Hand-over note, visit to a regional fire service

They want a battery-powered multirotor drone that carries four extinguishing capsules over a fire their ladders can't reach and drops them one at a time. Payload is 100 kg, four times 25 kg. We expect to sell 100 aircraft a year.

The capsules are fixed: 268 mm across and 600 mm long, with a waist 256 mm across and 81 mm wide centred 324 mm behind the nose. The service's chargers suit 66.6 V lithium packs.

What they ask for:
- Take-off mass no more than 190 kg, loaded.
- Six minutes of loaded hover, with a fifth of the charge left for landing.
- Full thrust of at least 1.5 times take-off weight, for gusts over the fire.
- If one motor stops, it must still come down under control.
- Drops from 15 to 100 m. The pilot needs a thermal and a daylight view of the drop line, and the height.
- Lost power or lost radio must never release a capsule. The crew must be able to release one by hand on the ground.
- It flies from a 4.5 m square pad and travels in a van bay 1.2 m wide, 1.6 m long and 1.8 m high. Two people make it ready in ten minutes without tools, with capsules prepared at the station.
- Loaded landings on hard ground at 0.3 m/s.
- Rain, soot and extinguishing powder are normal.

Build cost should stay under €35,000 without capsules.

We are a typical small aircraft builder. We have our own assembly, machining and sheet-metal shops, and outside suppliers for castings, mouldings, composites, forgings, extrusions, tube work, printing, finishing and electronics.

# The design

**What 190 kg asks of the rotors**

At the mass limit the weight is 190 × 9.81 = 1,864 N. A 1.5 reserve needs 2,800 N. I take 470 N as the gust load on one rotor, and 2 g on a hanging capsule.

Six rotors of 410 N give 2,460 N, which is only 1.32 times the weight. Six larger ones could match eight in total thrust. But when one stops and the opposite one is eased for balance, four of six remain, or 1.17 times the weight. With eight rotors, the opposite one must keep pulling to balance yaw: 4 × 410 + 2 × 170 + 340 = 2,320 N, or 1.24 times. I choose eight.

Propellers of 1,016 mm stand on a 2,800 mm circle. Neighbouring shafts are 1,072 mm apart, so the tips clear by 56 mm. The discs fit in a 3.82 m circle.

**Motors and charge**

Hover at 190 kg takes 233 N, 11 N·m and 2,930 rpm per rotor. Full thrust takes 19 N·m at 3,900 rpm. A bought frameless 120 x 22 outrunner gives 13 N·m continuously and 22 at peak, so it drives the propeller directly. A smaller geared motor would put eight gear sets into soot and powder.

Each shaft runs in two sealed 6003 bearings, 28 mm apart between centres. The potted speed controller sits in a finned housing under the motor.

Two 30 Ah packs hold 2 × 30 × 66.6 = 4.00 kWh and weigh an estimated 23.6 kg. 35 Ah packs would weigh 27 kg, some 24 kg of it cells, so the smaller ones save 24 × 5/35 = 3.4 kg. Hover takes 8 × 11 N·m × 307 rad/s = 27 kW at the shafts, or about 31 kW from the packs at 88 % efficiency.

**Capsules two by two, packs at the sides**

Four capsules abreast, with 26 mm between them, are 1,150 mm wide. With a 30 mm skid tube on each side they need 1,210 mm before any clearance, which is too wide for the 1.2 m bay. Two pairs, tail to tail, are 562 mm wide.

Dropping one capsule leaves 245 N × 0.38 m = 93 N·m out of balance. Shared round the circle, that is 93 / (4 × 1.4) = 17 N at the worst rotor, well inside its reserve.

The packs drop in from above on each flank. A radial arm would run into their 205 mm wide heads, so the side arms leave the frame at 15° to the cross axis.

**Arms that fold upward**

The hinge pin is 583 mm above the floor and the longest arm reaches 983 mm beyond it, so folding down is impossible. Folded up, the arm stops at 96°, leaning inward on two bevels. A strap, not in the model yet, ties the arms together on the road.

The lock carries 470 N × 0.803 m = 377 N·m. A second cross-pin 36 mm below the hinge pin would take 470 N × 0.893 m / 0.036 m = 11.7 kN, and would need play to go in by hand. Instead the joint closes as two half shells under a hand-turned collar on an M50 x 3 thread. Its 5° cone squeezes out the play and keeps the flight load off the pin. A spring leaf stops the collar from turning back.

Joint pieces are 7075, turned and then milled. The tubes are bought carbon, 45 x 40 mm, bonded and riveted. At the root block's mouth the tube sees 470 × 1.108 = 521 N·m. Over its 3,361 mm³ modulus that is 155 MPa.

**Two plates and extruded blocks**

The frame is two 3 mm plates, 64 mm apart. The arm moment reaches them as 521 / 0.064 = 8.1 kN of push and pull, through dowelled blocks. Carbon laminate would save about 2.6 kg, but I first took 7075 plate for the cost aim.

Blocks and pod clamps are cut from 6061 extrusions, so the mill only adds holes and details.

The canopy is vacuum-formed from 2.5 mm ABS. An injection mould this size costs six figures, over €300 a canopy across three years. Forming asks for 4° draft, 6 mm creases and steps that lean 40°.

**Blades in a rigid fork**

A blade weighs 145 g. With its centre of mass near 0.23 m, it pulls 0.145 × 408² × 0.23 = 5.6 kN at full speed. A 15 mm hardenable stainless sleeve takes that pull, seated 2.5 mm deep in hub and top link.

An M8 bolt clamps the sleeve, not the blade, which keeps 0.1 mm of play and can still be folded. O-rings hold it where it is put.

**A hook that stays shut unpowered**

An electromagnet would drop the load when power fails. I use a steel hook with its pivot 1 mm ahead of the lug, so weight and a spring both hold it shut. The capsule overhangs and loads the hook with 405 N, or 810 N at 2 g.

Opening needs an estimated 2.2 N·m, or 5 with a seized roller. The servo gives 3.3 rated and 10 at stall. Its coupling has 48° of lost motion, so a rising lug can latch itself without turning the servo. The bent end of the hook shaft is the hand release.

**Skids**

Two bent loops of 30 x 4 mm 6061 tube carry the landing. At 3 g each of the four legs takes 1.4 kN, 250 mm outboard of its seat: 350 N·m / 1,884 mm³ = 186 MPa, against a yield of about 240. The 21.7 mm splice between the loops is weaker: if it carries the moment alone, it sees 350 N·m / 1,003 mm³ = 349 MPa, above yield. Dampers would add mass, so the tube is the spring.

The upper bends stand 300 mm out from the middle. At 260 mm a hanging capsule would clear the leg by only 4 mm, and could catch there when dropped in a gust. At 300 mm it clears by 34 mm, and its handle clears the bend by 20 mm. The feet stay where they are.

**Cables and bought units**

Power leads run inside the arms. The hinge bore is 22 mm, so a 12 mm plug passes beside an 8 mm lead. Insulated copper plates between the decks share out the pack current.

The thermal and daylight gimbal, 100 m rangefinder, flight controller, servos and packs are bought.

**Assembly and service**

The lower plate gets its sockets and bus first, then posts and finished arms. The upper plate closes it with the avionics on top. Skids, racks and gimbal bolt on from below, then canopy and propellers go on. The gimbal unscrews from below without parting the plates.

Capsules are banded at the station and lifted until the hooks latch. Packs lock with thumb screws.

**Check against the brief**

Five changes called for below, and the road strap, are still missing from the model that follows; all six hold up its release.

- Payload: four 25 kg stations are provided; loaded flight to be tested. The 80 mm bands have 1 mm of play in the capsules' waist, to be tried on real ones.
- Take-off mass: missed. The arms' sixteen leads, 1.46 m each at about 0.17 kg/m, add 4 kg to the modelled pieces. The estimate is 71 kg airframe + 4 kg leads + 24 kg packs + 100 kg = 199 kg. Laminate plates, with nuts bonded in instead of pressed and their buckling worked out anew, would take off 2.6 kg. The last 6.4 kg or more, and what the other changes add, must come off the arms. That is at least 0.8 kg each, from root blocks, joints and pods, and their walls have to be worked out anew for the gust load; the finished aircraft is then to be weighed.
- Supply: met, 66.6 V.
- Hover: missed until the mass is down. At 199 kg it takes about 33 kW, and 0.8 × 4.0 kWh / 33 kW = 5.8 minutes. At 190 kg and 31 kW it is 6.2 minutes, only 3 % over the need and resting on the assumed 88 %, so hover and full thrust must both be tested on these packs.
- Thrust: 3,280 / 1,952 N = 1.68; to be tested.
- One motor stopped: missed. With yaw balanced, the other seven still give 2,320 N, or 1.19 times the weight at 199 kg; control is to be tested. But the arms have no fuses of their own, so a short in one can take the supply down. Each arm must get its own fuse at the bus, rated to carry full thrust and blow before the packs cut out. Full thrust draws 19 N·m × 408 rad/s / 0.88 / 66.6 V = 132 A. Behind a side arm's socket only 19 mm of the bus plate is free, too little for such a fuse, so the bus has to be laid out anew, and the fuse chosen against the packs' cut-out time. Shorting an arm on the bench must show that it blows first, and that the flight controller runs on through the dip.
- Drop height and view: to be tested in smoke. The rangefinder's rating ends at 100 m; if smoke shortens that, a longer-range unit must replace it.
- Safe hold: weight and spring keep the hook shut without power; to be tested under vibration. On lost radio the flight controller must keep the hook servos switched off; this isn't shown yet, and needs its own test.
- Hand release: the lever on each hook shaft needs 2.2 N·m / 0.045 m = 49 N, or 111 N with a seized roller; to be tried in gloves, with the capsule held, as it would fall 214 mm.
- Pad: met, 3.82 m.
- Van bay: met, about 1.03 x 1.35 x 1.56 m.
- Ready in ten minutes: no step needs a tool; the time is to be tested.
- Landing at 0.3 m/s: not shown. At 199 kg the tube reaches yield at about 3.7 g, but the splice alone at about 2 g. It already fills the tube's bore, so it must be made of 7075, and the load at 0.3 m/s worked out, before the landing test.
- Rain, soot and powder: to be tested.
- Cost: not costed; all pieces and work must be priced against the €35,000 before release. The formed canopy and extruded blocks serve it; laminate plates will not.

Weak spots: safe folding is missed. With its collar off, a knuckle would give way at an estimated 250 N sideways at the pod, so arms must be handled with care. A falling arm can hurt the crew, so the knuckle must be widened, by a sum still to be done, to bear someone stumbling against the pod. Its fork already fills the 62 mm ring around it, so the ring has to grow too. Dropped in a gust, a capsule could still catch on a skid leg; drop tests must show whether 34 mm, and 20 mm at the handle, is enough, or the upper bends must go further out.

design.py (build123d, millimetres) builds the pieces and their assembly, and ends with product, the parts list, where each made piece names the folder of its shop programs. Its other words: bodies: what moves as one, the first standing still; joins: how the copies of a body hold; joints: a tree, each at 0 in the pose drawn; stops: copies that meet at the end of a range; followers: pushed along until they touch; springs: their two ends; cables: drawn only; order: each copy with the way it comes from, and how far; show: about six seconds of the product at work; beside: lies by the product; limbs: a latch, tab or flap that bends as part of its piece; yearly: how many are made in a year; spec: the ratings, loads, sizes and flows of such a product; drives: what moves each axis; tools: tool points with their payload; balances: it walks, flies, swims or balances. Part 1 of 4:

FILE: design.py
"""Eight-rotor fire-fighting drone with four 25 kg drop capsules. The nose points to -y."""
import functools
import math

from build123d import *

# ---------------------------------------------------------------- layout
ROTOR_CIRCLE = 1400
ARM_Z = 565
SIDE_SWEEP, END_SWEEP = 15, 65  # headings of the shoulder arms and of the nose and tail arms
SIDE_FOLD, END_FOLD = 803, 683  # from the rotor's axis to the fold's collar
TUBE_D, TUBE_BORE = 45, 40
INNER_TUBE_L = 330
GLUE = 0.1  # bond line
INSERT_D, INSERT_WALL, INSERT_L = 39.7, 1.5, 130  # stiffens the tube under the pod's clamp
RIVET_D, RIVET_HOLE, RIVET_GRIP = 4, 4.1, 6  # rivets through jig-drilled holes clock and stop each bonded tube
CLEAR = {3: 3.4, 4: 4.5, 5: 5.5, 6: 6.6, 8: 9}
PITCH = {3: 0.5, 4: 0.7, 5: 0.8, 6: 1, 8: 1.25}
# Every metal screw without a lock nut or a locking patch is fitted with medium thread locker

# ---------------------------------------------------------------- centre frame
PLATE_T, PLATE_GAP = 3, 64
LOWER_TOP, UPPER_Z = ARM_Z - PLATE_GAP / 2, ARM_Z + PLATE_GAP / 2
LOWER_Z, UPPER_TOP = LOWER_TOP - PLATE_T, UPPER_Z + PLATE_T
PLATE_CORNERS = [(240, 270), (116, 422)]
EAR_X = 283  # the lower plate reaches out under the battery sockets
HATCH_W, HATCH_L, HATCH_Y = 160, 136, 118
BLOCK_X, BLOCK_R, FOOT_Y, FOOT_W, FOOT_H = (-433, -305), 26, 21, 13, 17  # from the collar; hands the arm's moment to the plates as push and pull
BLOCK_SCREWS = [(x, y) for x in (-424, -334, -314) for y in (-FOOT_Y, FOOT_Y)]
BLOCK_DOWELS, DOWEL_D, DOWEL_L = [(-404, FOOT_Y), (-354, -FOOT_Y)], 6, 12
DOWEL_PLAY, DOWEL_DEPTH = 0.05, DOWEL_L - PLATE_T + 0.5
BLOCK_BORE, BLOCK_RIVET_X, LEAD_IN = TUBE_D + 4 * GLUE, -379, 0.8
POST_L, POST_W, POST_SCREW_Z = 20, 15, 554
BUFFER_D, BUFFER_T, BUFFER_SQUEEZE = 14, 6, 0.3
CHEEK_T, CHEEK_Y, CHEEK_H = 10, 97.5, 38
CHEEK_X = (100, 238, 400)  # inner end, end of the tall part, outer end; the tall part keeps the upper plate from buckling
CHEEK_SCREWS = (112, 226, 268)
LOCK_X, LOCK_Z, LOCK_DEPTH = 380, 552, 12
CLINCH_HOLE, TAP_DEPTH = {4: 5.4, 6: 8.7}, 11
DRAINS, DRAIN_D, KEY_HOLE = [(0, 180), (0, -180), (208, 0), (-208, 0)], 8, 22

# ---------------------------------------------------------------- canopy
CANOPY_Z, CANOPY_WALL, CANOPY_R, CANOPY_DRAFT = 522, 2.5, 6, 4
STEP_DRAFT = 40  # the flanks of steps and grooves lean, so that the hot sheet reaches their corners
CANOPY_CORNERS = [(252, 274), (124, 435)]
BROW, PEAK, STERN, ROOF_SLOPE, ROOF_END = (97, -436, 659), (104, -304, 771), (97, 434, 626), 7, 190  # the spine's edge, from nose to tail
CREST = (PEAK[0], ROOF_END, PEAK[2] - (ROOF_END - PEAK[1]) * math.tan(math.radians(ROOF_SLOPE)))
SPINE_RISE, RAIL_W, GROOVE_W, GROOVE_DEPTH = 14, 15, 25, 9  # a groove runs inside each edge of the screen
CHIN, SHOULDER, APEX, TEMPLE = (123, -422, 655), (234, -283, 639), (135, -330, 730), (223, -237, 700)  # the cowl's cheek
RIDGE, CROWN = (114, -299, 752), [(200, -228, 716), (114, -143, 734)]  # the chevron's ledge runs from the cheek up to here
JOWL, NAPE, SCRUFF = [(242, -286), (261, -248), (215, -177)], (253, -249, 622), (190, -196, 714)  # the bevel behind the cheek, and the step down to the hull
EAVE, EAVE_REAR, STEP_FOOT = (242, -206, 664), (245, 270, 622), (216, -206, 684)
DECK_EDGE, DECK_TOP = [(215, -206, 699), (217, 170, 665), (120, 330, 656)], (112, -206, 735)
HAUNCH = [(245, 270, 620), (118, 428, 612), (150, 270, 652)]
FIN_SIDE, FIN_SWELL = [(0, -40, 5), (0, 12, 12), (0, 70, -20)], 3.5  # a small fin on each rear corner of the roof, from the crest
NOTCH_D, NOTCH_AT, NOTCH_TOP = 90, -255, 592  # the openings are sawn in from the side
BAY_X, BAY_Y, BAY_TOP = 274, 73, 575
GNSS_Y, GNSS_D, GNSS_H = -262, 46, 22

# ---------------------------------------------------------------- folding joint, x from the collar's middle outward
# The root ends in a lower half shell, and the plug begins with an upper one. The collar runs on the plug's thread, and its greased cone squeezes the two halves together:
# the cone and their flats carry the flight load as a couple of 6 kN, and the pin none of it
PIN_X, PIN_Z, PIN_D, PIN_PLAY, KNUCKLE_R = -90, 18, 6, 0.2, 6
TONGUE_W, FORK_W, KNUCKLE_PLAY, KNUCKLE_FLOOR, KNUCKLE_FILLET, NOTCH_X = 23.8, 40, 0.4, 9, 3, 9  # with the collar off, the knuckle's width alone holds the arm sideways
CABLE_BORE, FUNNEL_D, FUNNEL_L = 22, 25, 0.9  # both ends of the cable bore are eased
FOLD = 96  # past upright, where the arm rests on two bevels; on the road a strap ties the folded arms together
CONE_X, CONE_R, CONE_ANGLE = (-29, -12), 27.3, 5  # under the collar
TAPER = math.tan(math.radians(CONE_ANGLE))
HUMP_R, HUMP_END, NECK_R, NECK_X = 29, -58, 25.5, (-50, -34)
HALF_OUTSIDE = [(HUMP_END, HUMP_R), (NECK_X[0], NECK_R), (NECK_X[1], NECK_R), (CONE_X[0], CONE_R)]
ROOT_END, ROOT_SEAT, SOCKET_R, STEP_X, STEP_R, RING_X, RING_R, ROOT_FILLET = -172, -105, 25.5, -142, 28, -126, 31, 2
ROOT_RIVET_X, PLUG_RIVET_X = -156, 100
PLUG_STEP, PLUG_FILLET, PLUG_WEB, PLUG_SHOULDER, PLUG_END, PLUG_BORE = -8, 3, 8, 22, 110, 34
LOCK_D, LOCK_PITCH, LOCK_TURNS = 50, 3, 9  # M50 x 3; after 7 turns the collar leaves the thread, and then slides clear of the root
PLUG_RELIEF, RELIEF_R = (-5, 1), 22.9
COLLAR_R, COLLAR_X, COLLAR_CONE, COLLAR_THREAD, COLLAR_RELIEF = 31, (-34, 32), (-30, -9), (2, 18), (24, 25.2)
LIP_R, RIM_R = TUBE_D / 2 + 0.5, 28
SEAL_X, SEAL_R, SEAL_W, SEAL_CORD = 27, 24.25, 2.7, 2  # greased and squeezed 12 %: keeps powder out, and the slackened collar where it is put
TEETH, TOOTH_GAP, TOOTH_DEPTH = 20, 5, 3  # the catch lies in one of these gaps until a thumb presses it under the rim
CATCH_X, CATCH_Z, CATCH_W, CATCH_TIP_W, CATCH_T, CATCH_PRESS = (-76, -56.5, -31.5), 28.5, 10, 4, 0.8, 3.5  # end, root and tip of the leaf
CATCH_SCREWS, CATCH_TAP = (-71, -62), 7
SEAT_R, SPIGOT_R = TUBE_D / 2 + GLUE, TUBE_BORE / 2 - GLUE


def on_cone(x):
    return x, CONE_R - (x - CONE_X[0]) * TAPER


ROOT_OUTSIDE = [(ROOT_END, SOCKET_R - 1), (ROOT_END + 1, SOCKET_R), (STEP_X, SOCKET_R), (STEP_X + 1, STEP_R), (RING_X, STEP_R), (RING_X + 1, RING_R), (PIN_X + KNUCKLE_R - 1, RING_R),
                (PIN_X + KNUCKLE_R + 1, HUMP_R), *HALF_OUTSIDE, on_cone(CONE_X[1])]
ROOT_INSIDE = [(ROOT_END, SEAT_R + 0.5), (ROOT_END + 0.5, SEAT_R), (ROOT_SEAT, SEAT_R), (ROOT_SEAT, FUNNEL_D / 2), (ROOT_SEAT + FUNNEL_L, CABLE_BORE / 2), (CONE_X[1], CABLE_BORE / 2)]
PLUG_OUTSIDE = [(PIN_X - KNUCKLE_R, HUMP_R), *HALF_OUTSIDE, on_cone(PLUG_RELIEF[0]), *((x, RELIEF_R) for x in PLUG_RELIEF), (PLUG_RELIEF[1], LOCK_D / 2), (PLUG_SHOULDER - 2, LOCK_D / 2),
                (PLUG_SHOULDER, LOCK_D / 2 - 2), (PLUG_SHOULDER, SPIGOT_R), (PLUG_END - 1, SPIGOT_R), (PLUG_END, SPIGOT_R - 0.6)]
PLUG_INSIDE = [(PIN_X - KNUCKLE_R, CABLE_BORE / 2), (PLUG_WEB - FUNNEL_L, CABLE_BORE / 2), (PLUG_WEB, FUNNEL_D / 2), (PLUG_WEB, PLUG_BORE / 2), (PLUG_END, PLUG_BORE / 2)]
COLLAR_OUTSIDE = [(COLLAR_X[0], COLLAR_R - 0.8), (COLLAR_X[0] + 0.8, COLLAR_R), (COLLAR_X[1] - 2, COLLAR_R), (COLLAR_X[1], COLLAR_R - 2)]
COLLAR_INSIDE = [(COLLAR_X[0], RIM_R), (COLLAR_CONE[0], RIM_R), *map(on_cone, COLLAR_CONE), (COLLAR_THREAD[0], on_cone(COLLAR_CONE[1])[1]), *((x, LOCK_D / 2) for x in COLLAR_THREAD),
                 (COLLAR_THREAD[1], COLLAR_RELIEF[1]), COLLAR_RELIEF, (COLLAR_RELIEF[0], LIP_R), (SEAL_X, LIP_R), (SEAL_X, SEAL_R), (SEAL_X + SEAL_W, SEAL_R), (SEAL_X + SEAL_W, LIP_R),
                 (COLLAR_X[1], LIP_R)]

# ---------------------------------------------------------------- pod, from the point where the rotor's axis meets the tube's
POD_X, POD_R, POD_TOP, TUBE_END = (-62, 58), 27.5, 30, 32
LUG_W, LUG_Z, LUG_END, POD_SLIT = 22, -35, 40, 2
PINCH_X, PINCH_Z, SET_X = (-45, 15), -29.5, (-30, 24)
POD_BORE, DOG_D, DOG_L, SET_L = TUBE_D + 0.1, 3.5, 2.5, 8  # the set screws' dog points enter holes in the tube, and set the rotor upright
DECK_SCREWS = [(x, y) for x in (-44, 22) for y in (-21, 21)]
DUCT_X, DUCT_L, DUCT_W = 44, 30, 18
HOUSING_R, HOUSING_TOP, FLOOR_Z, POCKET_R = 60, 58, 34, 56
TAIL_X, TAIL_W, FIN_SLOT, FIN_PITCH, FIN_END, FIN_DEPTH = -108, 70, 8, 11, -68, 20
REBATE_R, BASE_Z, BASE_TOP = 57, 56, 62
FLANGE_Z = HOUSING_TOP + 0.3  # the motor seats on the bosses alone; its flange stands clear of the housing's rim
BOSS_R, BOSS_CIRCLE, BOSS_FILLET, BOSS_SINK = 6, 53, 5, 2
BOSSES = [(BOSS_CIRCLE * math.cos(math.radians(a)), BOSS_CIRCLE * math.sin(math.radians(a))) for a in (60, 120, 240, 300)]
ESC_X, ESC_W, ESC_TOP, ESC_TONGUE_Z = (-36, 14), 76, 50, 40
ESC_SCREWS = [(-11, -33), (-11, 33)]
PHASES, PHASE_HOLE, PHASE_PIN_D, PHASE_DEPTH = [(-30, y) for y in (-11, 0, 11)], 8, 6, 10  # the motor plugs into its controller as it seats
LENS_R, LENS_WALL, LENS_SKIRT, LENS_RIM, LAMP_SINK = 25, 2.5, 7, 2, 4

# ---------------------------------------------------------------- motor
BEARING_BORE, BEARING_D, BEARING_W = 17, 35, 10  # 6003
BEARING_Z, BEARING_SEAT, FLOATING_SEAT = (58, 86), BEARING_D / 2 - 0.005, BEARING_D / 2 + 0.01  # K7 below; H7 above, where the outer ring floats on a wave washer
WAVE_D, WAVE_BORE, WAVE_T, WAVE_H = 34.6, 29, 0.4, 1.7
TOWER_R, TOWER_TOP, STATOR_Z, STACK, STATOR_R, SLOTS = 22, 96, 68, 22, 60, 36
BELL_R, BELL_Z, BELL_TOP, CEILING, MAGNET_R, MAGNET_Z, POLES = 67, 63, 103, 97, 65, (67, 91), 42
VENTS, VENT_D, VENT_CIRCLE, RIM_SLOTS, RIM_SLOT_W, RIM_SLOT_R, RIM_SLOT_Z = 8, 20, 43, 12, 8, 62, 95
SHAFT_HEAD_D, SHAFT_HEAD_T, SHAFT_END, CIRCLIP_GROOVE, CIRCLIP_SLOT = 23, 3, 54.5, 16.2, 1.1  # DIN 471 17 x 1
NAVE_D, NAVE_TOP = 24, 110  # the bell's nave grips the shaft against the rotor's moment, and centres the blade hub
NAVE_R = NAVE_D / 2 - 0.04  # a slip fit in the hub once the shaft has swelled it
BASE_OUTSIDE = [(BASE_Z, REBATE_R - 0.5), (BASE_Z + 0.45, REBATE_R - 0.05), (FLANGE_Z, REBATE_R - 0.05), (FLANGE_Z, HOUSING_R), (BASE_TOP, HOUSING_R), (BASE_TOP, TOWER_R + 3),
                (STATOR_Z, TOWER_R + 3), (STATOR_Z, TOWER_R - 0.03), (TOWER_TOP - 0.5, TOWER_R - 0.03), (TOWER_TOP, TOWER_R - 0.53)]
BASE_INSIDE = [(BASE_Z, BEARING_D / 2 + 0.5), (BASE_Z + 0.5, BEARING_SEAT), (BEARING_Z[0] + BEARING_W, BEARING_SEAT), (BEARING_Z[0] + BEARING_W, WAVE_BORE / 2),
               (BEARING_Z[1] - WAVE_H, WAVE_BORE / 2), (BEARING_Z[1] - WAVE_H, FLOATING_SEAT), (TOWER_TOP - 0.5, FLOATING_SEAT), (TOWER_TOP, BEARING_D / 2 + 0.5)]
BELL_OUTSIDE = [(BELL_Z, BELL_R - 0.5), (BELL_Z + 0.5, BELL_R), (BELL_TOP - 1.5, BELL_R), (BELL_TOP, BELL_R - 1.5), (BELL_TOP, NAVE_R), (NAVE_TOP, NAVE_R)]
BELL_INSIDE = [(BELL_Z, MAGNET_R + 0.5), (BELL_Z + 0.5, MAGNET_R), (MAGNET_Z[1], MAGNET_R), (MAGNET_Z[1], MAGNET_R - 2), (CEILING, MAGNET_R - 2), (CEILING, BEARING_BORE / 2),
               (NAVE_TOP - 0.5, BEARING_BORE / 2), (NAVE_TOP, BEARING_BORE / 2 + 0.5)]
JOURNAL_R, BELL_SEAT_R = BEARING_BORE / 2 + 0.003, BEARING_BORE / 2 + 0.025  # ground: k5, and a press fit
SHAFT_OUTSIDE = [(SHAFT_END, JOURNAL_R - 0.5), (SHAFT_END + 0.5, JOURNAL_R), (BEARING_Z[0] - CIRCLIP_SLOT, JOURNAL_R), (BEARING_Z[0] - CIRCLIP_SLOT, CIRCLIP_GROOVE / 2),
                 (BEARING_Z[0], CIRCLIP_GROOVE / 2), (BEARING_Z[0], JOURNAL_R), (CEILING, JOURNAL_R), (CEILING + 0.5, BELL_SEAT_R),
                 (NAVE_TOP, BELL_SEAT_R), (NAVE_TOP, SHAFT_HEAD_D / 2), (NAVE_TOP + SHAFT_HEAD_T - 0.5, SHAFT_HEAD_D / 2), (NAVE_TOP + SHAFT_HEAD_T, SHAFT_HEAD_D / 2 - 0.5)]

# ---------------------------------------------------------------- propeller, 1016 across
# Each root lies in a rigid fork: a pad of the hub and a cap of the link, bolted hard on to a steel sleeve. Their faces carry the blade's flap moment, and the sleeve its pull
PIVOT_X, PIVOT_D, PAD_R, PAD_H, HUB_R, HUB_T = 39, 15, 17.5, 15.5, 27, 5
HUB_LEAD = 0.5  # leads the hub on to the nave, and clears its foot
PIVOT_SINK, PIVOT_PLAY, PIVOT_LEAD = 2.5, 0.04, 0.3  # the sleeve stands in a seat in pad and cap, and keeps the blade's pull off the bolt
BLADE_BOLT_D, BLADE_BOLT_L, BLADE_BOLT_HOLE = 8, 35, 8.4  # class 10.9, tightened to 26 N m, in ISO 273 fine holes
HUB_SCREWS = [(x, y) for x in (-14, 14) for y in (-14, 14)]
BLADE_ROOT_T, BLADE_ROOT_R, LINK_W, LINK_T, CAP_H, PLAN_FILLET = 9.4, 19, 22, 3, 8, 8
WASHER_BORE, WASHER_D, WASHER_T = 20, 36, 1.5  # dry thrust bearings in the sizes of ISO 6525
FORK_PLAY = 0.1  # the sleeve keeps the bolt's load off the root, so that the blade still folds
FRICTION_CORD = 2  # a dry O-ring inside each washer centres it, and presses on the root to keep a folded blade where it is put
FORK_GAP = BLADE_ROOT_T + 2 * WASHER_T + FORK_PLAY
PIVOT_L = FORK_GAP + 2 * PIVOT_SINK
PAD_TOP = BELL_TOP + PAD_H
BLADE_Z, LINK_Z = PAD_TOP + FORK_GAP / 2, PAD_TOP + FORK_GAP
FRICTION_Z = [BLADE_Z + side * (FORK_GAP + BLADE_ROOT_T) / 4 for side in (-1, 1)]
BLADE_EDGE, BLADE_CAMBER = 1, 0.15  # camber as a share of the section's drop
BLADE_START, BLADE_STEP, BLADE_FOLD = 9, 46, (-132, 148.5)
# At each step from the pivot: leading edge, chord, pitch angle, thickness. A rotor lifts 233 N in hover at 2930 rpm and 11 N m, and 410 N at 3900 rpm and 19 N m
BLADE_ROWS = [(15, 30, 0, 8.5), (20, 60, 12, 8.5), (24, 84, 17, 9), (25, 87, 17, 8.5), (24, 82, 15, 7.6), (22, 75, 13.5, 6.8), (20, 68, 12, 6), (18, 61, 11, 5.2), (16, 53, 10, 4.4),
              (13, 43, 9, 3.6), (8, 27, 8, 2.4)]
AIRFOIL = [(0, 0), (0.03, 1.2), (0.4, 1.45), (1, 0)]  # poles of one skin, as shares of chord and thickness

# ---------------------------------------------------------------- landing gear
SKID_D, SKID_WALL, SKID_BEND = 30, 4, 75  # springs back from 3.8 g at 190 kg; the flight controller sets down at 0.3 m/s
SKID_TOP, SKID_FOOT = (300, 330, 502), (410, 535, SKID_D / 2)  # corners of the loop's centre line; a hanging capsule clears the leg by 34
SKID_GAP, SKID_BOLTS = 1, (35, 125)
SEAT_L, SEAT_W = 320, 24
SPLICE_D = SKID_D - 2 * SKID_WALL - 0.3  # carries the landing moment from loop to loop, and fills the tube under the bolts

# ---------------------------------------------------------------- capsules, and their rack
CAPSULE_R, CAPSULE_L, CAPSULE_X, CAPSULE_Z, CAPSULE_TAIL, CAPSULE_BACK = 134, 600, 147, 348, 8, 155
BOOM_R, BOOM_END = (62, 28), 80  # the shell tapers to the tail's hub
SHROUD_W, SHROUD_END, VANE_R, VANE_T = 92, 72, 124, 3  # a square box fin, with a vane through each corner
BAND_Y, BAND_R, BAND_W, BAND_T, BAND_BEND = 284, 131, 80, 3, 3  # three straps: two meet in the lug, and a belly strap is buckled to them low on each side
BUCKLE_ANGLE, BUCKLE_GAP, BUCKLE_R, BUCKLE_TIP, BUCKLE_BOLTS = 30, 20, 146, 156, (-22, 22)  # the bolts draw the straps on to their liners until the sleeves stop them
BUCKLE = Rot(0, BUCKLE_ANGLE, 0) * Pos(BUCKLE_R, 0, 0)
BUCKLE_BLOCK = (15, 30, 2)  # flat bar with rounded edges
HANDLE_T, HANDLE_ANGLE, HANDLE_BEND = 2, 74, 6  # stands upright on the outer strap, and turns in to meet it again
WAIST_R, WAIST_W = 128, BAND_W + 1  # the band lies in a waist of the shell, whose flanks hold the capsule lengthwise
LINER_T, LINER_W, LINER_ARC = 4, 75, 102  # sponge, squeezed to 3: takes up the shell's scatter and shrinkage
BAND_NECK = 20  # the band is no wider than its ears within this distance of the top's middle
EAR_W, EAR_GAP, EAR_TOP, EAR_LEAD = 36, 9, 157, 9
SPACER_D, SPACER_BORE, ROLLER_D, ROLLER_BORE, ROLLER_L = 8, 5.2, 12, 8.1, 8.4  # the bolt clamps the ears on the spacer, and the roller stays free
HOOK_LEAD = 1  # the shaft lies this far ahead of the lug, so that the capsule's weight shuts the hook
HOOK_Y, HOOK_Z, HOOK_T, HOOK_HUB, HOOK_R, HOOK_SWING = BAND_Y + HOOK_LEAD, 511, 7, 8, 22, 45
JAW_ANGLES = (-20, 30)  # tip and throat, from straight down
HOOK_BACK, HEEL_Y = [(-7, -33), (-18, -26), (-21, -14)], (9, 14)  # the ramp from the tip to the first corner lets a rising lug latch itself
LUG_AXIS_Z = HOOK_Z - HOOK_R + ROLLER_D / 2
BEAM, BEAM_WALL, BEAM_L, BEAM_BOLTS = 40, 4, 626, (175, 228)
BEAM_Z = LOWER_Z - BEAM / 2
WINDOW_W, WINDOW_L, WINDOW_R, HOOK_SLOT = 30, EAR_W + 2, 3.5, (12, 252)  # the window holds the ears fore and aft, so that the lug cannot leave the jaw
BUSH_D = 10
STRUT_D, STRUT_WALL, STRUT_HOLE = 12, 2.5, 12.5  # takes the saddle bolt's pull through the hollow beam
SADDLE_W, SADDLE_T, SADDLE_BRIDGE, SWAY_ANGLE, SWAY_PAD = 132, 12, 3.5, 22, (26, 12, 4)
HOOK_SHAFT_D, HOOK_PIN_D, HOOK_PIN_L, SHAFT_TIP, DRIVE_PIN_X = 8, 3, 16, -27.2, -22.7  # x outboard from the beam's middle
LEVER_X, LEVER_L, LEVER_BEND = 60, 45, 12  # the shaft's bent end is the hand release, and meets the lower plate when the hook is open
LEVER_DROP = HOOK_SWING - math.degrees(math.asin((LOWER_Z - HOOK_Z) / math.hypot(LEVER_L, HOOK_SHAFT_D / 2)) - math.atan2(HOOK_SHAFT_D / 2, LEVER_L))
PEG_L, PEG_NECK, SPRING_X, ANCHOR = 20, 2.5, 30, (-52, 11)
SPRING_D, SPRING_WIRE, SPRING_COILS, SPRING_FREE = 8, 1, 24, 36
DOG_X, DOG_R, DOG_FLOOR, DOG_SLOT, DOG_PLAY = (-33, -21.2), 8, -27.5, -24.6, HOOK_SWING + 3  # the servo only pushes the hook open; lug and hand may open it ahead of the dog
SERVO_L, SERVO_W, SERVO_AXIS, SERVO_EARS, SERVO_EAR_T, SERVO_Z = 66, 30, 16.5, 83, 4, (-41, 15)  # large-size servo
SPLINE_D, SPLINE_BORE, SPLINE_TEETH, SPLINE_PLAY, SPLINE_Z = 8, 7.3, 15, 0.07, (17, 23)  # 15T servo spline
SERVO_HOLES = [(x, y) for x in (-54, 21) for y in (-8.9, 8.9)]
SERVO_STAND = 27
SERVO_X = BEAM / 2 + SERVO_STAND + SERVO_EAR_T

# ---------------------------------------------------------------- electrics
BATTERY_X, BATTERY_W, BATTERY_Z, BATTERY_HEAD = (285, 400), 184, (372, 648), (256, 422)
SOCKET_W, SOCKET_SCREWS, POLE_Y = 100, [(270, -41), (270, 41)], 24
POLE_D, SHROUD_D, POLE_L = 10, 16, 20  # the pack's contacts lie deep in sleeves, the aircraft's stand in wells under insulating tips
BUS_L, BUS_W, BUS_T, BUS_TAB, BUS_TAB_W, LUG_X = 170, 80, 3, 120, 32, 105
BUS_SPACERS, INSULATOR_D, INSULATOR_NECK = (20, 10, 3), 14, 8.7  # glass-epoxy; their necks stand in the plates' holes, and keep the steel screws off the copper
MINUS_Z = LOWER_TOP + BUS_SPACERS[0]
PLUS_Z = MINUS_Z + BUS_T + BUS_SPACERS[1]
BUS_MID = (MINUS_Z + PLUS_Z + BUS_T) / 2
BUS_SCREWS = [(x, y) for x in (-65, 65) for y in (-14, 14)]
END_SOCKET_X, SIDE_SOCKET_X, ARM_SOCKET_L, ARM_PLUG_L = 20, 60, 22, 30
ARM_POLES, ARM_PLUG_D = ((-6.5, 8), (6.5, 7)), 12  # place and pin of plus and minus: neither fits the other's socket, and each passes the hinge beside the other lead
FUSE_AT, FUSE_L = (40, 28), 42
BOARD_L, BOARD_W, BOARD_T, BOARD_STAND, BOARD_HOLE = 150, 84, 1.6, 10, 3.2
BOARD_Z = UPPER_TOP + BOARD_STAND
BOARD_SCREWS = [(sx * x, sy * y) for x, y in ((70, 37), (26, 24)) for sx in (1, -1) for sy in (1, -1)]
PORT_Y, END_PORT_X, SIDE_PORT_X, SERVO_PORT_X, EDGE_PORT_X, PILOT_PORT_Y, CORNER_PORT_Y = 35, 17, 35, 54, 67, -21, 23
PILOT_Y, PILOT_FEET, MOUNT_H = -235, [(x, y) for x in (-42, 42) for y in (-24, 24)], 15
BOX_X, BOX_SCREWS, CONVERTER_W = 160, (-36, 36), 74  # converter on the right, radio on the left
MODULE_AT, MODULE_SCREWS = (-160, -140), (-24, 24)
NOSE_CAMERA_Y, NOSE_LENS_Z, NOSE_WINDOW_D, NOSE_SCREWS = -408, UPPER_TOP + 17, 24, (-9, 9)
AERIAL_Y, AERIAL_L, AERIAL_THREAD, AERIAL_PITCH = 372, 110, 6.35, 0.706  # SMA bulkhead, 1/4-36; the aerials hang below the deck, fore and aft
GIMBAL_SCREWS, GIMBAL_DROP = [(x, y) for x in (-52, 52) for y in (-40, 40)], 100
CAMERA_W, CAMERA_H, ROLL_Y, ROLL_MOTOR_D, PITCH_MOTOR_D = 56, 44, 39, 32, 28  # turns all round between the capsules' vanes
RANGER_Y, RANGER_SCREWS = -95, (-15, 15)
WAY_D, GIMBAL_WAY, RANGER_WAY, SERVO_WAY = 12, (0, 56), (0, -66), (50, 200)
REMOTE_AT, REMOTE_H = Pos(-150, -1250, 0) * Rot(0, 0, -18), 36

UP = (Align.CENTER, Align.CENTER, Align.MIN)
DOWN = (Align.CENTER, Align.CENTER, Align.MAX)
QUARTERS = [(1, 1), (-1, 1), (-1, -1), (1, -1)]


# ================================================================ helpers
def polar(r, angle):
    return r * math.cos(math.radians(angle)), r * math.sin(math.radians(angle))


def turned(outside, inside=None, axis=Axis.X):
    """A body of revolution from two rows of (place, radius)."""
    inside = inside or [(outside[0][0], 0), (outside[-1][0], 0)]
    plane = Plane.XY if axis == Axis.X else Plane.ZX
    with BuildPart() as body:
        with BuildSketch(plane):
            with BuildLine():
                Polyline(*outside, *inside[::-1], close=True)
            make_face()
        revolve(axis=axis)
    return body.part


def brick(x, y, z):
    """A block between two values on each axis."""
    return Solid.make_box(x[1] - x[0], y[1] - y[0], z[1] - z[0], Plane((x[0], y[0], z[0])))


def rod(d, start, way, length):
    return Solid.make_cylinder(d / 2, length, Plane(start, z_dir=way))


def outline(corners):
    """The ring of points that one quarter's corners give, counter-clockwise."""
    return [(sx * x, sy * y) for sx, sy in QUARTERS for x, y in corners[::sx * sy]]


# ================================================================ where things lie
ARMS = range(8)
SIDE_ARMS = [k for k in ARMS if k % 4 in (0, 3)]
END_ARMS = [k for k in ARMS if k not in SIDE_ARMS]
HEADINGS = [half + a for half in (0, 180) for a in (SIDE_SWEEP, END_SWEEP, 180 - END_SWEEP, 180 - SIDE_SWEEP)]
PODS = [Pos(*polar(ROTOR_CIRCLE, 22.5 + 45 * k), ARM_Z) * Rot(0, 0, HEADINGS[k]) for k in ARMS]
HINGES = [PODS[k] * Pos(-(SIDE_FOLD if k in SIDE_ARMS else END_FOLD), 0, 0) for k in ARMS]
ARM_SCREWS = [tuple((hinge * Pos(x, y, 0)).position)[:2] for hinge in HINGES for x, y in BLOCK_SCREWS]
ARM_DOWELS = [tuple((hinge * Pos(x, y, 0)).position)[:2] for hinge in HINGES for x, y in BLOCK_DOWELS]
PROPS = [pod * Rot(0, 0, 90) for pod in PODS]
PIVOTS = [prop * Rot(0, 0, a) * Pos(PIVOT_X, 0, 0) for prop in PROPS for a in (0, 180)]
FLIP = Rot(180, 0, 0)


def corner_wall(sx, sy):
    """The middle of the foot of a canopy's corner wall, x pointing out."""
    (x0, y0), (x1, y1) = CANOPY_CORNERS
    return Pos(sx * (x0 + x1) / 2, sy * (y0 + y1) / 2, 0) * Rot(0, 0, math.degrees(math.atan2(sy * (x0 - x1), sx * (y1 - y0))))


WALL_LEAN = (POST_SCREW_Z - CANOPY_Z) * math.tan(math.radians(CANOPY_DRAFT))
POST_BACK = WALL_LEAN + CANOPY_WALL + BUFFER_T + POST_L / 2 - 2 * BUFFER_SQUEEZE
POSTS = [corner_wall(*q) * Pos(-POST_BACK, 0, LOWER_TOP) for q in QUARTERS]
CANOPY_SCREWS = [corner_wall(*q) * Pos(-WALL_LEAN, 0, POST_SCREW_Z) * Rot(0, 90 - CANOPY_DRAFT, 0) for q in QUARTERS]
SIDES = [Rot(0, 0, 0), Rot(0, 0, 180)]
CHEEKS = [side * Pos(0, y, 0) for side in SIDES for y in (-CHEEK_Y, CHEEK_Y)]
UPPER_SCREWS = ARM_SCREWS + [tuple(p.position)[:2] for p in POSTS] + [(sx * x, sy * CHEEK_Y) for sx, sy in QUARTERS for x in CHEEK_SCREWS[:2]]
LOWER_SCREWS = UPPER_SCREWS + [(sx * CHEEK_SCREWS[2], sy * CHEEK_Y) for sx, sy in QUARTERS]
SKID_HOLES = [(sx * x, sy * SKID_TOP[1]) for sx, sy in QUARTERS for x in SKID_BOLTS]
BEAM_HOLES = [(sx * CAPSULE_X, sy * y) for y in BEAM_BOLTS for sx, sy in QUARTERS]
STATIONS = [Pos(sx * CAPSULE_X, 0, 0) * Rot(0, 0, 90 - 90 * sy) for sx, sy in QUARTERS]  # +y points to the capsule's nose
HOOKS = [station * Pos(0, HOOK_Y, HOOK_Z) for station in STATIONS]
OUTBOARD = [Rot(0, 90 - 90 * sx * sy, 0) for sx, sy in QUARTERS]  # turns a hook's x outboard
HOOK_SHAFTS = [hook * Rot(LEVER_DROP, 0, 0) * turn for hook, turn in zip(HOOKS, OUTBOARD)]
DOGS = [hook * Rot(LEVER_DROP - DOG_PLAY / 2, 0, 0) * turn for hook, turn in zip(HOOKS, OUTBOARD)]
PEGS = [hook * Rot(LEVER_DROP, 0, 0) * Pos(sx * sy * SPRING_X, 0, PEG_L - PEG_NECK - HOOK_SHAFT_D / 2) for hook, (sx, sy) in zip(HOOKS, QUARTERS)]
ANCHORS = [hook * Pos(sx * sy * SPRING_X, *ANCHOR) * Rot(0, 90 * sx * sy, 0) for hook, (sx, sy) in zip(HOOKS, QUARTERS)]
SPRING_L = (PEGS[0].position - ANCHORS[0].position).length - HOOK_PIN_D
SPRINGS = [Location(Plane(a.position, z_dir=b.position - a.position)) * Pos(0, 0, HOOK_PIN_D / 2) for a, b in zip(ANCHORS, PEGS)]
SERVOS = [Location(Plane((sx * (CAPSULE_X - SERVO_X), sy * HOOK_Y, HOOK_Z), x_dir=(0, sy, 0), z_dir=(sx, 0, 0))) for sx, sy in QUARTERS]
ARM_SOCKETS = [Pos(math.copysign(SIDE_SOCKET_X if k in SIDE_ARMS else END_SOCKET_X, PODS[k].position.X), 0, BUS_MID) * SIDES[k // 4] for k in ARMS]
# The left pack is the right one turned half round, so each bus plate's two tabs lie diagonally
LUGS = [Pos(sx * LUG_X, sy * POLE_Y, (PLUS_Z if sx == sy else MINUS_Z) + BUS_T) * Rot(0, 0, 90 - 90 * sx) for sx, sy in QUARTERS]
ROOF = Pos(0, GNSS_Y, PEAK[2] - (GNSS_Y - PEAK[1]) * math.tan(math.radians(ROOF_SLOPE))) * Rot(-ROOF_SLOPE, 0, 0)
WAYS = [GIMBAL_WAY, RANGER_WAY] + [(sx * SERVO_WAY[0], sy * SERVO_WAY[1]) for sx, sy in QUARTERS]
AERIALS = [(0, -AERIAL_Y), (0, AERIAL_Y)]
BOX_HOLES = [(x, y) for x in (BOX_X, -BOX_X) for y in BOX_SCREWS] + [(MODULE_AT[0] + x, MODULE_AT[1]) for x in MODULE_SCREWS]
LOWER_HOLES = {CLEAR[5]: LOWER_SCREWS + BUS_SCREWS, CLEAR[4]: [(s * x, y) for s in (1, -1) for x, y in SOCKET_SCREWS], CLEAR[6]: AERIALS,
               CLEAR[3]: [(x, RANGER_Y) for x in RANGER_SCREWS], CLINCH_HOLE[6]: SKID_HOLES + BEAM_HOLES, CLINCH_HOLE[4]: GIMBAL_SCREWS,
               WAY_D: WAYS, DRAIN_D: DRAINS, DOWEL_D + DOWEL_PLAY: ARM_DOWELS}
UPPER_HOLES = {CLEAR[5]: UPPER_SCREWS, CLEAR[3]: BOARD_SCREWS + [(x, NOSE_CAMERA_Y) for x in NOSE_SCREWS], CLEAR[4]: [(x, PILOT_Y + y) for x, y in PILOT_FEET] + BOX_HOLES,
               DOWEL_D + DOWEL_PLAY: ARM_DOWELS, KEY_HOLE: [(sx * LUG_X, sy * POLE_Y) for sx, sy in QUARTERS]}  # a key reaches the battery terminals through these


# ================================================================ centre frame
def make_lower_plate():
    with BuildPart() as plate:
        with BuildSketch() as flat:
            Polygon(*outline(PLATE_CORNERS), align=None)
            Rectangle(2 * EAR_X, 2 * CHEEK_Y + CHEEK_T + 6)
            fillet(flat.vertices(), 8)
            for d, places in LOWER_HOLES.items():
                with Locations(*places):
                    Circle(d / 2, mode=Mode.SUBTRACT)
        extrude(amount=PLATE_T)
    return plate.part


def make_upper_plate():
    with BuildPart() as plate:
        with BuildSketch() as flat:
            Polygon(*outline(PLATE_CORNERS), align=None)
            fillet(flat.vertices(), 8)
            with Locations((0, HATCH_Y), (0, -HATCH_Y)):
                RectangleRounded(HATCH_W, HATCH_L, 20, mode=Mode.SUBTRACT)  # the arms' plugs are reached here
            with Locations((0, 355), (0, -355)):
                RectangleRounded(90, 70, 20, mode=Mode.SUBTRACT)
            for d, places in UPPER_HOLES.items():
                with Locations(*places):
                    Circle(d / 2, mode=Mode.SUBTRACT)
        extrude(amount=PLATE_T)
    return plate.part


def lead_in(x, bore, way):
    """The chamfer at the mouth of a bore that runs this way from x."""
    return turned([(x, bore / 2 + LEAD_IN), (x + way * LEAD_IN, bore / 2)])


def block_section():
    with BuildSketch() as section:
        Circle(BLOCK_R)
        with Locations(*[(sy * FOOT_Y, sz * (PLATE_GAP - FOOT_H) / 2) for sy, sz in QUARTERS]):
            Rectangle(FOOT_W, FOOT_H)
        fillet(section.vertices().filter_by(lambda v: abs(v.Y) > 1), 1.5)
        Circle(BLOCK_BORE / 2, mode=Mode.SUBTRACT)
    return section.sketch


def make_root_block():
    with BuildPart() as block:
        extrude(Plane.YZ.offset(BLOCK_X[0]) * block_section(), BLOCK_X[1] - BLOCK_X[0], dir=(1, 0, 0))
        add([rod(5, (x, y, s * PLATE_GAP / 2), (0, 0, -s), TAP_DEPTH) for x, y in BLOCK_SCREWS for s in (1, -1)], mode=Mode.SUBTRACT)
        add([rod(DOWEL_D - 0.02, (x, y, s * PLATE_GAP / 2), (0, 0, -s), DOWEL_DEPTH) for x, y in BLOCK_DOWELS for s in (1, -1)], mode=Mode.SUBTRACT)
        add([rod(RIVET_HOLE, (BLOCK_RIVET_X, 0, 0), (0, 1, 0), 2 * BLOCK_R), lead_in(BLOCK_X[1], BLOCK_BORE, -1)], mode=Mode.SUBTRACT)
    return block.part


def post_hole():
    """Mouth and direction of the canopy screw's hole in a post."""
    screw = POSTS[0].inverse() * CANOPY_SCREWS[0]
    way = -Plane(screw).z_dir
    return screw.position + way * ((POST_L / 2 - screw.position.X) / way.X), way


def make_post():
    mouth, way = post_hole()
    with BuildPart() as post:
        Box(POST_L, POST_W, PLATE_GAP, align=UP)
        add(rod(5, (0, 0, 0), (0, 0, 1), TAP_DEPTH), mode=Mode.SUBTRACT)
        add(rod(5, (0, 0, PLATE_GAP), (0, 0, -1), TAP_DEPTH), mode=Mode.SUBTRACT)
        add(rod(4, mouth - way, way, 13), mode=Mode.SUBTRACT)
    return post.part


def make_canopy_buffer():
    with BuildPart() as buffer:
        Cylinder(BUFFER_D / 2, BUFFER_T, align=UP)
        Hole(CLEAR[4] / 2)
    return buffer.part


def cheek_side():
    x0, x1, x2 = CHEEK_X
    with BuildSketch() as side:
        Polygon((x0, LOWER_TOP), (x2, LOWER_TOP), (x2, LOWER_TOP + CHEEK_H), (x1, LOWER_TOP + CHEEK_H), (x1, UPPER_Z), (x0, UPPER_Z), align=None)
        fillet(side.vertices().filter_by(lambda v: v.X > x1 - 1 and v.Y < UPPER_Z - 1), 5)
        with Locations(((x0 + x1) / 2, ARM_Z)):
            RectangleRounded(x1 - x0 - 44, 40, 8, mode=Mode.SUBTRACT)
    return side.sketch


def make_battery_cheek():
    with BuildPart() as cheek:
        extrude(Plane.XZ * cheek_side(), CHEEK_T / 2, both=True)
        add([rod(5, (x, 0, LOWER_TOP), (0, 0, 1), TAP_DEPTH) for x in CHEEK_SCREWS], mode=Mode.SUBTRACT)
        add([rod(5, (x, 0, UPPER_Z), (0, 0, -1), TAP_DEPTH) for x in CHEEK_SCREWS[:2]], mode=Mode.SUBTRACT)
        add(rod(CLEAR[5], (LOCK_X, -CHEEK_T, LOCK_Z), (0, 1, 0), 2 * CHEEK_T), mode=Mode.SUBTRACT)
    return cheek.part


# ================================================================ canopy
def facet(a, b, c):
    """The plane through three corners, facing up."""
    a, b, c = Vector(a), Vector(b), Vector(c)
    normal = (b - a).cross(c - a).normalized()
    return Plane(a, z_dir=normal if normal.Z > 0 else -normal)


def drafted(a, b, draft=CANOPY_DRAFT):
    """The wall through two corners, on the rim if they have no height, which faces to the right of the way from a to b."""
    a, b = (Vector((*p, CANOPY_Z)[:3]) for p in (a, b))
    out = (b - a).cross(Vector(0, 0, 1)).normalized()
    return facet(a, b, a + out * math.tan(math.radians(draft)) - Vector(0, 0, 1))


def twin(point):
    x, *rest = point
    return -x, *rest


def paired(*planes):
    return [*planes, *(Plane(twin(p.origin), z_dir=twin(p.z_dir)) for p in planes)]


def canopy_blocks():
    """The facets of each block of the canopy: hull, deck, cowl, the spine's floor and middle, its two rails and their fins."""
    runs = [(Vector(a), Vector(b)) for a, b in ((BROW, PEAK), (PEAK, CREST), (CREST, STERN))]
    rail, groove = Vector(RAIL_W, 0, 0), Vector(RAIL_W + GROOVE_W, 0, 0)
    tops = [facet(a, b, twin(a)) for a, b in runs]
    under = [top.offset(-SPINE_RISE) for top in tops]
    (x0, y0), (x1, y1) = CANOPY_CORNERS
    rim = [(x1, -y1), (x0, -y0), (x0, y0), (x1, y1)]
    nose, tail = drafted(twin(BROW), BROW), drafted(STERN, twin(STERN))
    corner, side, quarter = (drafted(a, b) for a, b in zip(rim, rim[1:]))
    cheek, haunch, lid = facet(CHIN, SHOULDER, APEX), facet(*HAUNCH), facet(*DECK_EDGE[:2], DECK_TOP)
    face = [nose, under[0], *paired(corner, cheek, facet(TEMPLE, APEX, RIDGE), facet(SHOULDER, TEMPLE, NAPE), drafted(*JOWL[:2]))]
    in_cowl = [plane.offset(-CANOPY_R) for plane in face]
    hull = [tail, *under[1:], *in_cowl, *paired(side, quarter, haunch, facet(EAVE, EAVE_REAR, STEP_FOOT), lid.offset(-2))]
    deck = [*(plane.offset(2) for plane in under[1:]), *(plane.offset(-2) for plane in (tail, *in_cowl, *paired(quarter))),
            *paired(drafted(*DECK_EDGE[:2]), drafted(*DECK_EDGE[1:], STEP_DRAFT), lid, haunch.offset(GROOVE_DEPTH))]
    cowl = [*face, under[1], drafted(SCRUFF, twin(SCRUFF), STEP_DRAFT), *paired(facet(RIDGE, *CROWN), drafted(*JOWL[1:]), drafted(TEMPLE, SCRUFF, STEP_DRAFT))]
    between = [nose, tail, *paired(*(drafted(a - rail, b - rail) for a, b in runs))]
    floor = [*between, *(top.offset(-GROOVE_DEPTH) for top in tops)]
    middle = [*between, *tops, *paired(*(drafted(a - groove, b - groove, STEP_DRAFT) for a, b in runs))]
    flanks = [flank for a, b in runs for flank in (drafted(a, b, STEP_DRAFT), drafted(b - rail, a - rail, STEP_DRAFT))]
    edge = [*tops, *flanks, nose, tail, *(plane.offset(-1) for plane in (corner, cheek, quarter)), *(Plane(groove * s + BROW, z_dir=(s, 0, 0)) for s in (1, -1))]
    ridge = [Vector(CREST) + corner for corner in FIN_SIDE]
    fin = [*(flank.offset(FIN_SWELL) for flank in flanks), *(facet(a, b, twin(a)) for a, b in zip(ridge, ridge[1:])), Plane(CREST, z_dir=-tops[1].z_dir).offset(4 * SPINE_RISE)]
    return [hull, deck, cowl, floor, middle, edge, paired(*edge)[len(edge):], fin, paired(*fin)[len(fin):]]


@functools.cache
def canopy_body(inset):
    """The canopy as a solid, so far under its outer skin."""
    with BuildPart() as body:
        for facets in canopy_blocks():
            with BuildPart(mode=Mode.PRIVATE) as core:
                add(brick((-400, 400), (-600, 600), (CANOPY_Z - 40, 900)))
                for plane in facets:
                    split(bisect_by=plane.offset(-CANOPY_R), keep=Keep.BOTTOM)
            add(core.part.solid().offset_3d(None, CANOPY_R - inset, kind=Kind.ARC))
    return body.part


def make_canopy():
    with BuildPart() as canopy:
        add(canopy_body(0))
        add(canopy_body(CANOPY_WALL), mode=Mode.SUBTRACT)
        split(bisect_by=Plane.XY.offset(CANOPY_Z), keep=Keep.TOP)
        with BuildSketch(Plane.XY.offset(NOTCH_TOP)):
            with Locations(*[tuple((hinge * Pos(NOTCH_AT, 0, 0)).position)[:2] for hinge in HINGES]):
                Circle(NOTCH_D / 2)
        extrude(amount=-NOTCH_TOP, mode=Mode.SUBTRACT)
        with BuildSketch(Plane.XY.offset(BAY_TOP)):
            with Locations((BAY_X, 0), (-BAY_X, 0)):
                SlotCenterToCenter(2 * BAY_Y, NOTCH_D, rotation=90)
        extrude(amount=-BAY_TOP, mode=Mode.SUBTRACT)
        add([screw * rod(CLEAR[4], (0, 0, 2), (0, 0, -1), 8) for screw in CANOPY_SCREWS], mode=Mode.SUBTRACT)
        add(ROOF * rod(WAY_D, (0, 0, 2), (0, 0, -1), 8), mode=Mode.SUBTRACT)
        add(rod(NOSE_WINDOW_D, (0, NOSE_CAMERA_Y, NOSE_LENS_Z), (0, -1, 0), 40), mode=Mode.SUBTRACT)  # the nose camera's window
    return canopy.part


# ================================================================ arms
def make_tube(length, d=TUBE_D, bore=TUBE_BORE):
    return turned([(0, d / 2), (length, d / 2)], [(0, bore / 2), (length, bore / 2)])


def make_inner_tube():
    start = ROOT_SEAT - INNER_TUBE_L
    with BuildPart() as tube:
        add(make_tube(INNER_TUBE_L))
        add(rod(RIVET_HOLE, (ROOT_RIVET_X - start, -TUBE_D, 0), (0, 1, 0), 2 * TUBE_D), mode=Mode.SUBTRACT)
        add(rod(RIVET_HOLE, (BLOCK_RIVET_X - start, 0, 0), (0, 1, 0), TUBE_D), mode=Mode.SUBTRACT)
    return tube.part


def make_outer_tube(reach):
    with BuildPart() as tube:
        add(make_tube(reach - PLUG_SHOULDER + TUBE_END))
        add(rod(RIVET_HOLE, (PLUG_RIVET_X - PLUG_SHOULDER, -TUBE_D, 0), (0, 1, 0), 2 * TUBE_D), mode=Mode.SUBTRACT)
        add([rod(DOG_D + 0.1, (reach - PLUG_SHOULDER + x, -TUBE_D, 0), (0, 1, 0), 2 * TUBE_D) for x in SET_X], mode=Mode.SUBTRACT)
    return tube.part


def make_tube_insert():
    return make_tube(INSERT_L, INSERT_D, INSERT_D - 2 * INSERT_WALL)


def fork_plan():
    """What stays standing of the root above the notch's floor: its ring and two ears."""
    ear = (FORK_W - TONGUE_W - KNUCKLE_PLAY) / 2
    with BuildSketch() as plan:
        with Locations((PIN_X - NOTCH_X, 0)):
            Rectangle(PIN_X - ROOT_END, 3 * RING_R, align=(Align.MAX, Align.CENTER))
            with Locations((0, (FORK_W - ear) / 2), (0, (ear - FORK_W) / 2)):
                Rectangle(NOTCH_X + KNUCKLE_R, ear, align=(Align.MIN, Align.CENTER))
        fillet(plan.vertices().filter_by(lambda v: abs(v.X - PIN_X + NOTCH_X) < 0.01 and abs(v.Y) < FORK_W), KNUCKLE_FILLET)
    return plan.sketch


def stop_bevel(way):
    """Foot and top, as (x, z), of the bevel on this side of the pin."""
    return [(PIN_X + way * x, PIN_Z + x / math.tan(math.radians(FOLD / 2))) for x in (NOTCH_X, 2 * NOTCH_X)]

def make_hinge_root():
    front, top, (foot, brim) = PIN_X + KNUCKLE_R, PIN_Z + KNUCKLE_R, stop_bevel(-1)
    with BuildPart() as root:
        add(turned(ROOT_OUTSIDE, ROOT_INSIDE))
        with BuildSketch(Plane.XZ):  # half shell, knuckle and stop
            with BuildLine():
                Polyline((PIN_X, top), (foot[0], top), foot, brim, (ROOT_END - 1, brim[1]), (ROOT_END - 1, -brim[1]), (0, -brim[1]), (0, 0))
                FilletPolyline((0, 0), (front, 0), (front, PIN_Z), radius=ROOT_FILLET)
                RadiusArc((front, PIN_Z), (PIN_X, top), -KNUCKLE_R)
            make_face()
        extrude(amount=2 * RING_R, both=True, mode=Mode.INTERSECT)
        with BuildSketch(Plane.XY.offset(KNUCKLE_FLOOR)):  # the notch round the ears
            with Locations((PIN_X, 0)):
                Rectangle(2 * NOTCH_X, 2 * RING_R)
            add(fork_plan(), mode=Mode.SUBTRACT)
        extrude(amount=RING_R, mode=Mode.SUBTRACT)
        add(rod(PIN_D - 0.02, (PIN_X, -FORK_W, PIN_Z), (0, 1, 0), 2 * FORK_W), mode=Mode.SUBTRACT)
        add(rod(RIVET_HOLE, (ROOT_RIVET_X, -TUBE_D, 0), (0, 1, 0), 2 * TUBE_D), mode=Mode.SUBTRACT)
    return root.part


def make_hinge_plug():
    foot, brim = stop_bevel(1)
    with BuildPart() as plug:
        add(turned(PLUG_OUTSIDE, PLUG_INSIDE))
        with BuildSketch(Plane.XZ):  # half shell and stop
            with BuildLine():
                Polyline((foot[0], 0), foot, brim, (PLUG_END + 1, brim[1]), (PLUG_END + 1, -brim[1]), (PLUG_STEP, -brim[1]))
                FilletPolyline((PLUG_STEP, -brim[1]), (PLUG_STEP, 0), (foot[0], 0), radius=PLUG_FILLET)
            make_face()
        extrude(amount=2 * HUMP_R, both=True, mode=Mode.INTERSECT)
        split(bisect_by=Plane.XY.offset(CATCH_Z), keep=Keep.BOTTOM)  # the catch's seat
        with BuildSketch(Plane.XZ):  # tongue
            with Locations((PIN_X, PIN_Z)):
                Circle(KNUCKLE_R)
                Rectangle(NOTCH_X, 2 * KNUCKLE_R, align=(Align.MIN, Align.CENTER))
                Circle((PIN_D + PIN_PLAY) / 2, mode=Mode.SUBTRACT)
        extrude(amount=TONGUE_W / 2, both=True)
        with Locations(*[(x, 0, CATCH_Z) for x in CATCH_SCREWS]):
            Hole(1.5, CATCH_TAP)
        add(rod(RIVET_HOLE, (PLUG_RIVET_X, -TUBE_D, 0), (0, 1, 0), 2 * TUBE_D), mode=Mode.SUBTRACT)
    return plug.part


def make_lock_collar():
    with BuildPart() as collar:
        add(turned(COLLAR_OUTSIDE, COLLAR_INSIDE))
        with BuildSketch(Plane.YZ.offset(COLLAR_X[0])):
            with PolarLocations(RIM_R, TEETH, 90):
                Rectangle(10, TOOTH_GAP)
        extrude(amount=TOOTH_DEPTH, mode=Mode.SUBTRACT)
    return collar.part


def make_collar_catch():
    end, root, tip = CATCH_X
    side = [(end, CATCH_W / 2), (root + 6, CATCH_W / 2), (tip - 2 * TOOTH_DEPTH, CATCH_TIP_W / 2), (tip, CATCH_TIP_W / 2)]
    with BuildPart() as catch:
        with BuildSketch():
            Polygon(*[(x, -y) for x, y in side], *side[::-1], align=None)
            with Locations(*[(x, 0) for x in CATCH_SCREWS]):
                Circle(CLEAR[3] / 2, mode=Mode.SUBTRACT)
        extrude(amount=CATCH_T)
    return catch.part


# ================================================================ pods
def pod_section():
    with BuildSketch() as section:
        Circle(POD_R)
        Rectangle(2 * POD_R, POD_TOP, align=(Align.CENTER, Align.MIN))
        Rectangle(LUG_W, -LUG_Z, align=(Align.CENTER, Align.MAX))
        fillet(section.vertices().group_by(Axis.Y)[0], 2)
        Circle(POD_BORE / 2, mode=Mode.SUBTRACT)
    return section.sketch


def duct():
    with BuildSketch() as slot:
        with Locations((DUCT_X, 0)):
            RectangleRounded(DUCT_W, DUCT_L, 6)
    return slot.sketch


def make_pod_clamp():
    with BuildPart() as clamp:
        extrude(Plane.YZ.offset(POD_X[0]) * pod_section(), POD_X[1] - POD_X[0], dir=(1, 0, 0))
        add(brick(POD_X, (-POD_SLIT / 2, POD_SLIT / 2), (LUG_Z, 0)), mode=Mode.SUBTRACT)
        add(brick((LUG_END, POD_X[1]), (-POD_R, POD_R), (LUG_Z, -POD_R)), mode=Mode.SUBTRACT)
        add(lead_in(POD_X[0], POD_BORE, 1), mode=Mode.SUBTRACT)
        extrude(duct(), POD_TOP, mode=Mode.SUBTRACT)
        with Locations(*[(x, y, POD_TOP) for x, y in DECK_SCREWS]):
            Hole(2.5, 10)
        for x in PINCH_X:
            add([rod(CLEAR[4], (x, 0, PINCH_Z), (0, -1, 0), LUG_W), rod(4, (x, 0, PINCH_Z), (0, 1, 0), LUG_W)], mode=Mode.SUBTRACT)
        add([rod(5, (x, -POD_R, 0), (0, 1, 0), 2 * POD_R) for x in SET_X], mode=Mode.SUBTRACT)
    return clamp.part


def housing_plan():
    with BuildSketch() as plan:
        Circle(HOUSING_R)
        Rectangle(-TAIL_X, TAIL_W, align=(Align.MAX, Align.CENTER))
        fillet(plan.vertices().filter_by(lambda v: TAIL_X + 1 < v.X < 0), 12)
        fillet(plan.vertices().group_by(Axis.X)[0], 4)
    return plan.sketch


def housing_pocket():
    with BuildSketch() as pocket:
        Circle(POCKET_R)
        with Locations(*BOSSES):
            Circle(BOSS_R, mode=Mode.SUBTRACT)
        fillet(pocket.vertices().filter_by(lambda v: abs(v.Y) > 1 and abs(math.hypot(v.X, v.Y) - POCKET_R) < 0.01), BOSS_FILLET)
    return pocket.sketch


def make_controller_housing():
    with BuildPart() as housing:
        extrude(Plane.XY.offset(POD_TOP) * housing_plan(), HOUSING_TOP - POD_TOP, dir=(0, 0, 1))
        extrude(Plane.XY.offset(FLOOR_Z) * housing_pocket(), HOUSING_TOP, dir=(0, 0, 1), mode=Mode.SUBTRACT)
        extrude(duct(), FLOOR_Z, mode=Mode.SUBTRACT)
        with Locations((0, 0, HOUSING_TOP)):
            Hole(REBATE_R, HOUSING_TOP - BASE_Z)
        with BuildSketch(Plane.XY.offset(HOUSING_TOP)):  # cooling fins
            with Locations(*[(FIN_END - 30, k * FIN_PITCH) for k in range(-2, 3)]):
                SlotCenterToCenter(60, FIN_SLOT)
        extrude(amount=-FIN_DEPTH, mode=Mode.SUBTRACT)
        with Locations(*[(x, y, FLOOR_Z) for x, y in DECK_SCREWS]):
            Hole(CLEAR[5] / 2, FLOOR_Z)
        with Locations(*[(x, y, FLOOR_Z) for x, y in ESC_SCREWS]):
            Hole(CLEAR[3] / 2, FLOOR_Z)
        with Locations(*[Pos(x, y, POD_TOP) * FLIP for x, y in BOSSES]):
            CounterBoreHole(CLEAR[5] / 2, 5, BOSS_SINK)
    return housing.part


def dome(r):
    """A half ball on a skirt with draft."""
    with BuildPart() as body:
        with BuildSketch():
            with BuildLine():
                Polyline((LENS_SKIRT + r, 0), (0, 0), (0, r + 0.15), (LENS_SKIRT, r))
                RadiusArc((LENS_SKIRT, r), (LENS_SKIRT + r, 0), r)
            make_face()
        revolve(axis=Axis.X)
    return body.part


def make_lens():
    with BuildPart() as lens:
        add([dome(LENS_R), rod(2 * (LENS_R + LENS_RIM), (0, 0, 0), (1, 0, 0), LENS_RIM)])
        add(dome(LENS_R - LENS_WALL), mode=Mode.SUBTRACT)
    return lens.part


def make_lamp():
    with BuildPart() as lamp:
        add(rod(TUBE_D - 2 * GLUE, (-LAMP_SINK, 0, 0), (1, 0, 0), LAMP_SINK + 2))
        add([rod(5, (2, *polar(10, a)), (1, 0, 0), 3) for a in range(0, 360, 60)])
    return lamp.part


def make_speed_controller():
    with BuildPart() as case:
        add(brick(ESC_X, (-ESC_W / 2, ESC_W / 2), (FLOOR_Z, ESC_TOP)))
        fillet(case.edges().filter_by(Axis.Z), 3)
        add(brick((ESC_X[1], DUCT_X + 8), (-DUCT_L / 2, DUCT_L / 2), (ESC_TONGUE_Z, ESC_TOP)))  # its leads are potted in here, and face down the duct
        add([rod(PHASE_PIN_D, (x, y, ESC_TOP), (0, 0, -1), PHASE_DEPTH + 1) for x, y in PHASES], mode=Mode.SUBTRACT)  # floating phase sockets
        add([rod(3, (x, y, FLOOR_Z), (0, 0, 1), 7) for x, y in ESC_SCREWS], mode=Mode.SUBTRACT)
    return case.part


# ================================================================ motors
def make_stator_base():
    with BuildPart() as base:
        add(turned(BASE_OUTSIDE, BASE_INSIDE, Axis.Z))
        with Locations(*[(x, y, BASE_TOP) for x, y in BOSSES]):
            Hole(2.5, BASE_TOP)
        with Locations(*[(x, y, BASE_TOP) for x, y in PHASES]):
            Hole(PHASE_HOLE / 2, BASE_TOP)
    return base.part


def make_stator():
    with BuildPart() as stator:
        with BuildSketch(Plane.XY.offset(STATOR_Z)):
            Circle(STATOR_R)
            with PolarLocations(STATOR_R, SLOTS):
                Rectangle(5, 2.5, mode=Mode.SUBTRACT)
            with PolarLocations(32, 6):
                Circle(6, mode=Mode.SUBTRACT)
            Circle(TOWER_R, mode=Mode.SUBTRACT)
        extrude(amount=STACK)
        add(turned([(STATOR_Z - 3, STATOR_R - 3), (STATOR_Z + STACK + 3, STATOR_R - 3)], [(STATOR_Z - 3, 41), (STATOR_Z + STACK + 3, 41)], Axis.Z))  # windings
        add(brick((-43, -26), (-16, 16), (STATOR_Z - 3, STATOR_Z)))  # phase terminals
    return stator.part


def make_phase_pin():
    tip, sleeve = ESC_TOP - PHASE_DEPTH, PHASE_HOLE / 2 - 0.3
    return turned([(tip, PHASE_PIN_D / 2 - 1), (tip + 1.5, PHASE_PIN_D / 2), (ESC_TOP + 0.5, PHASE_PIN_D / 2), (ESC_TOP + 0.5, sleeve), (STATOR_Z - 3, sleeve)], axis=Axis.Z)
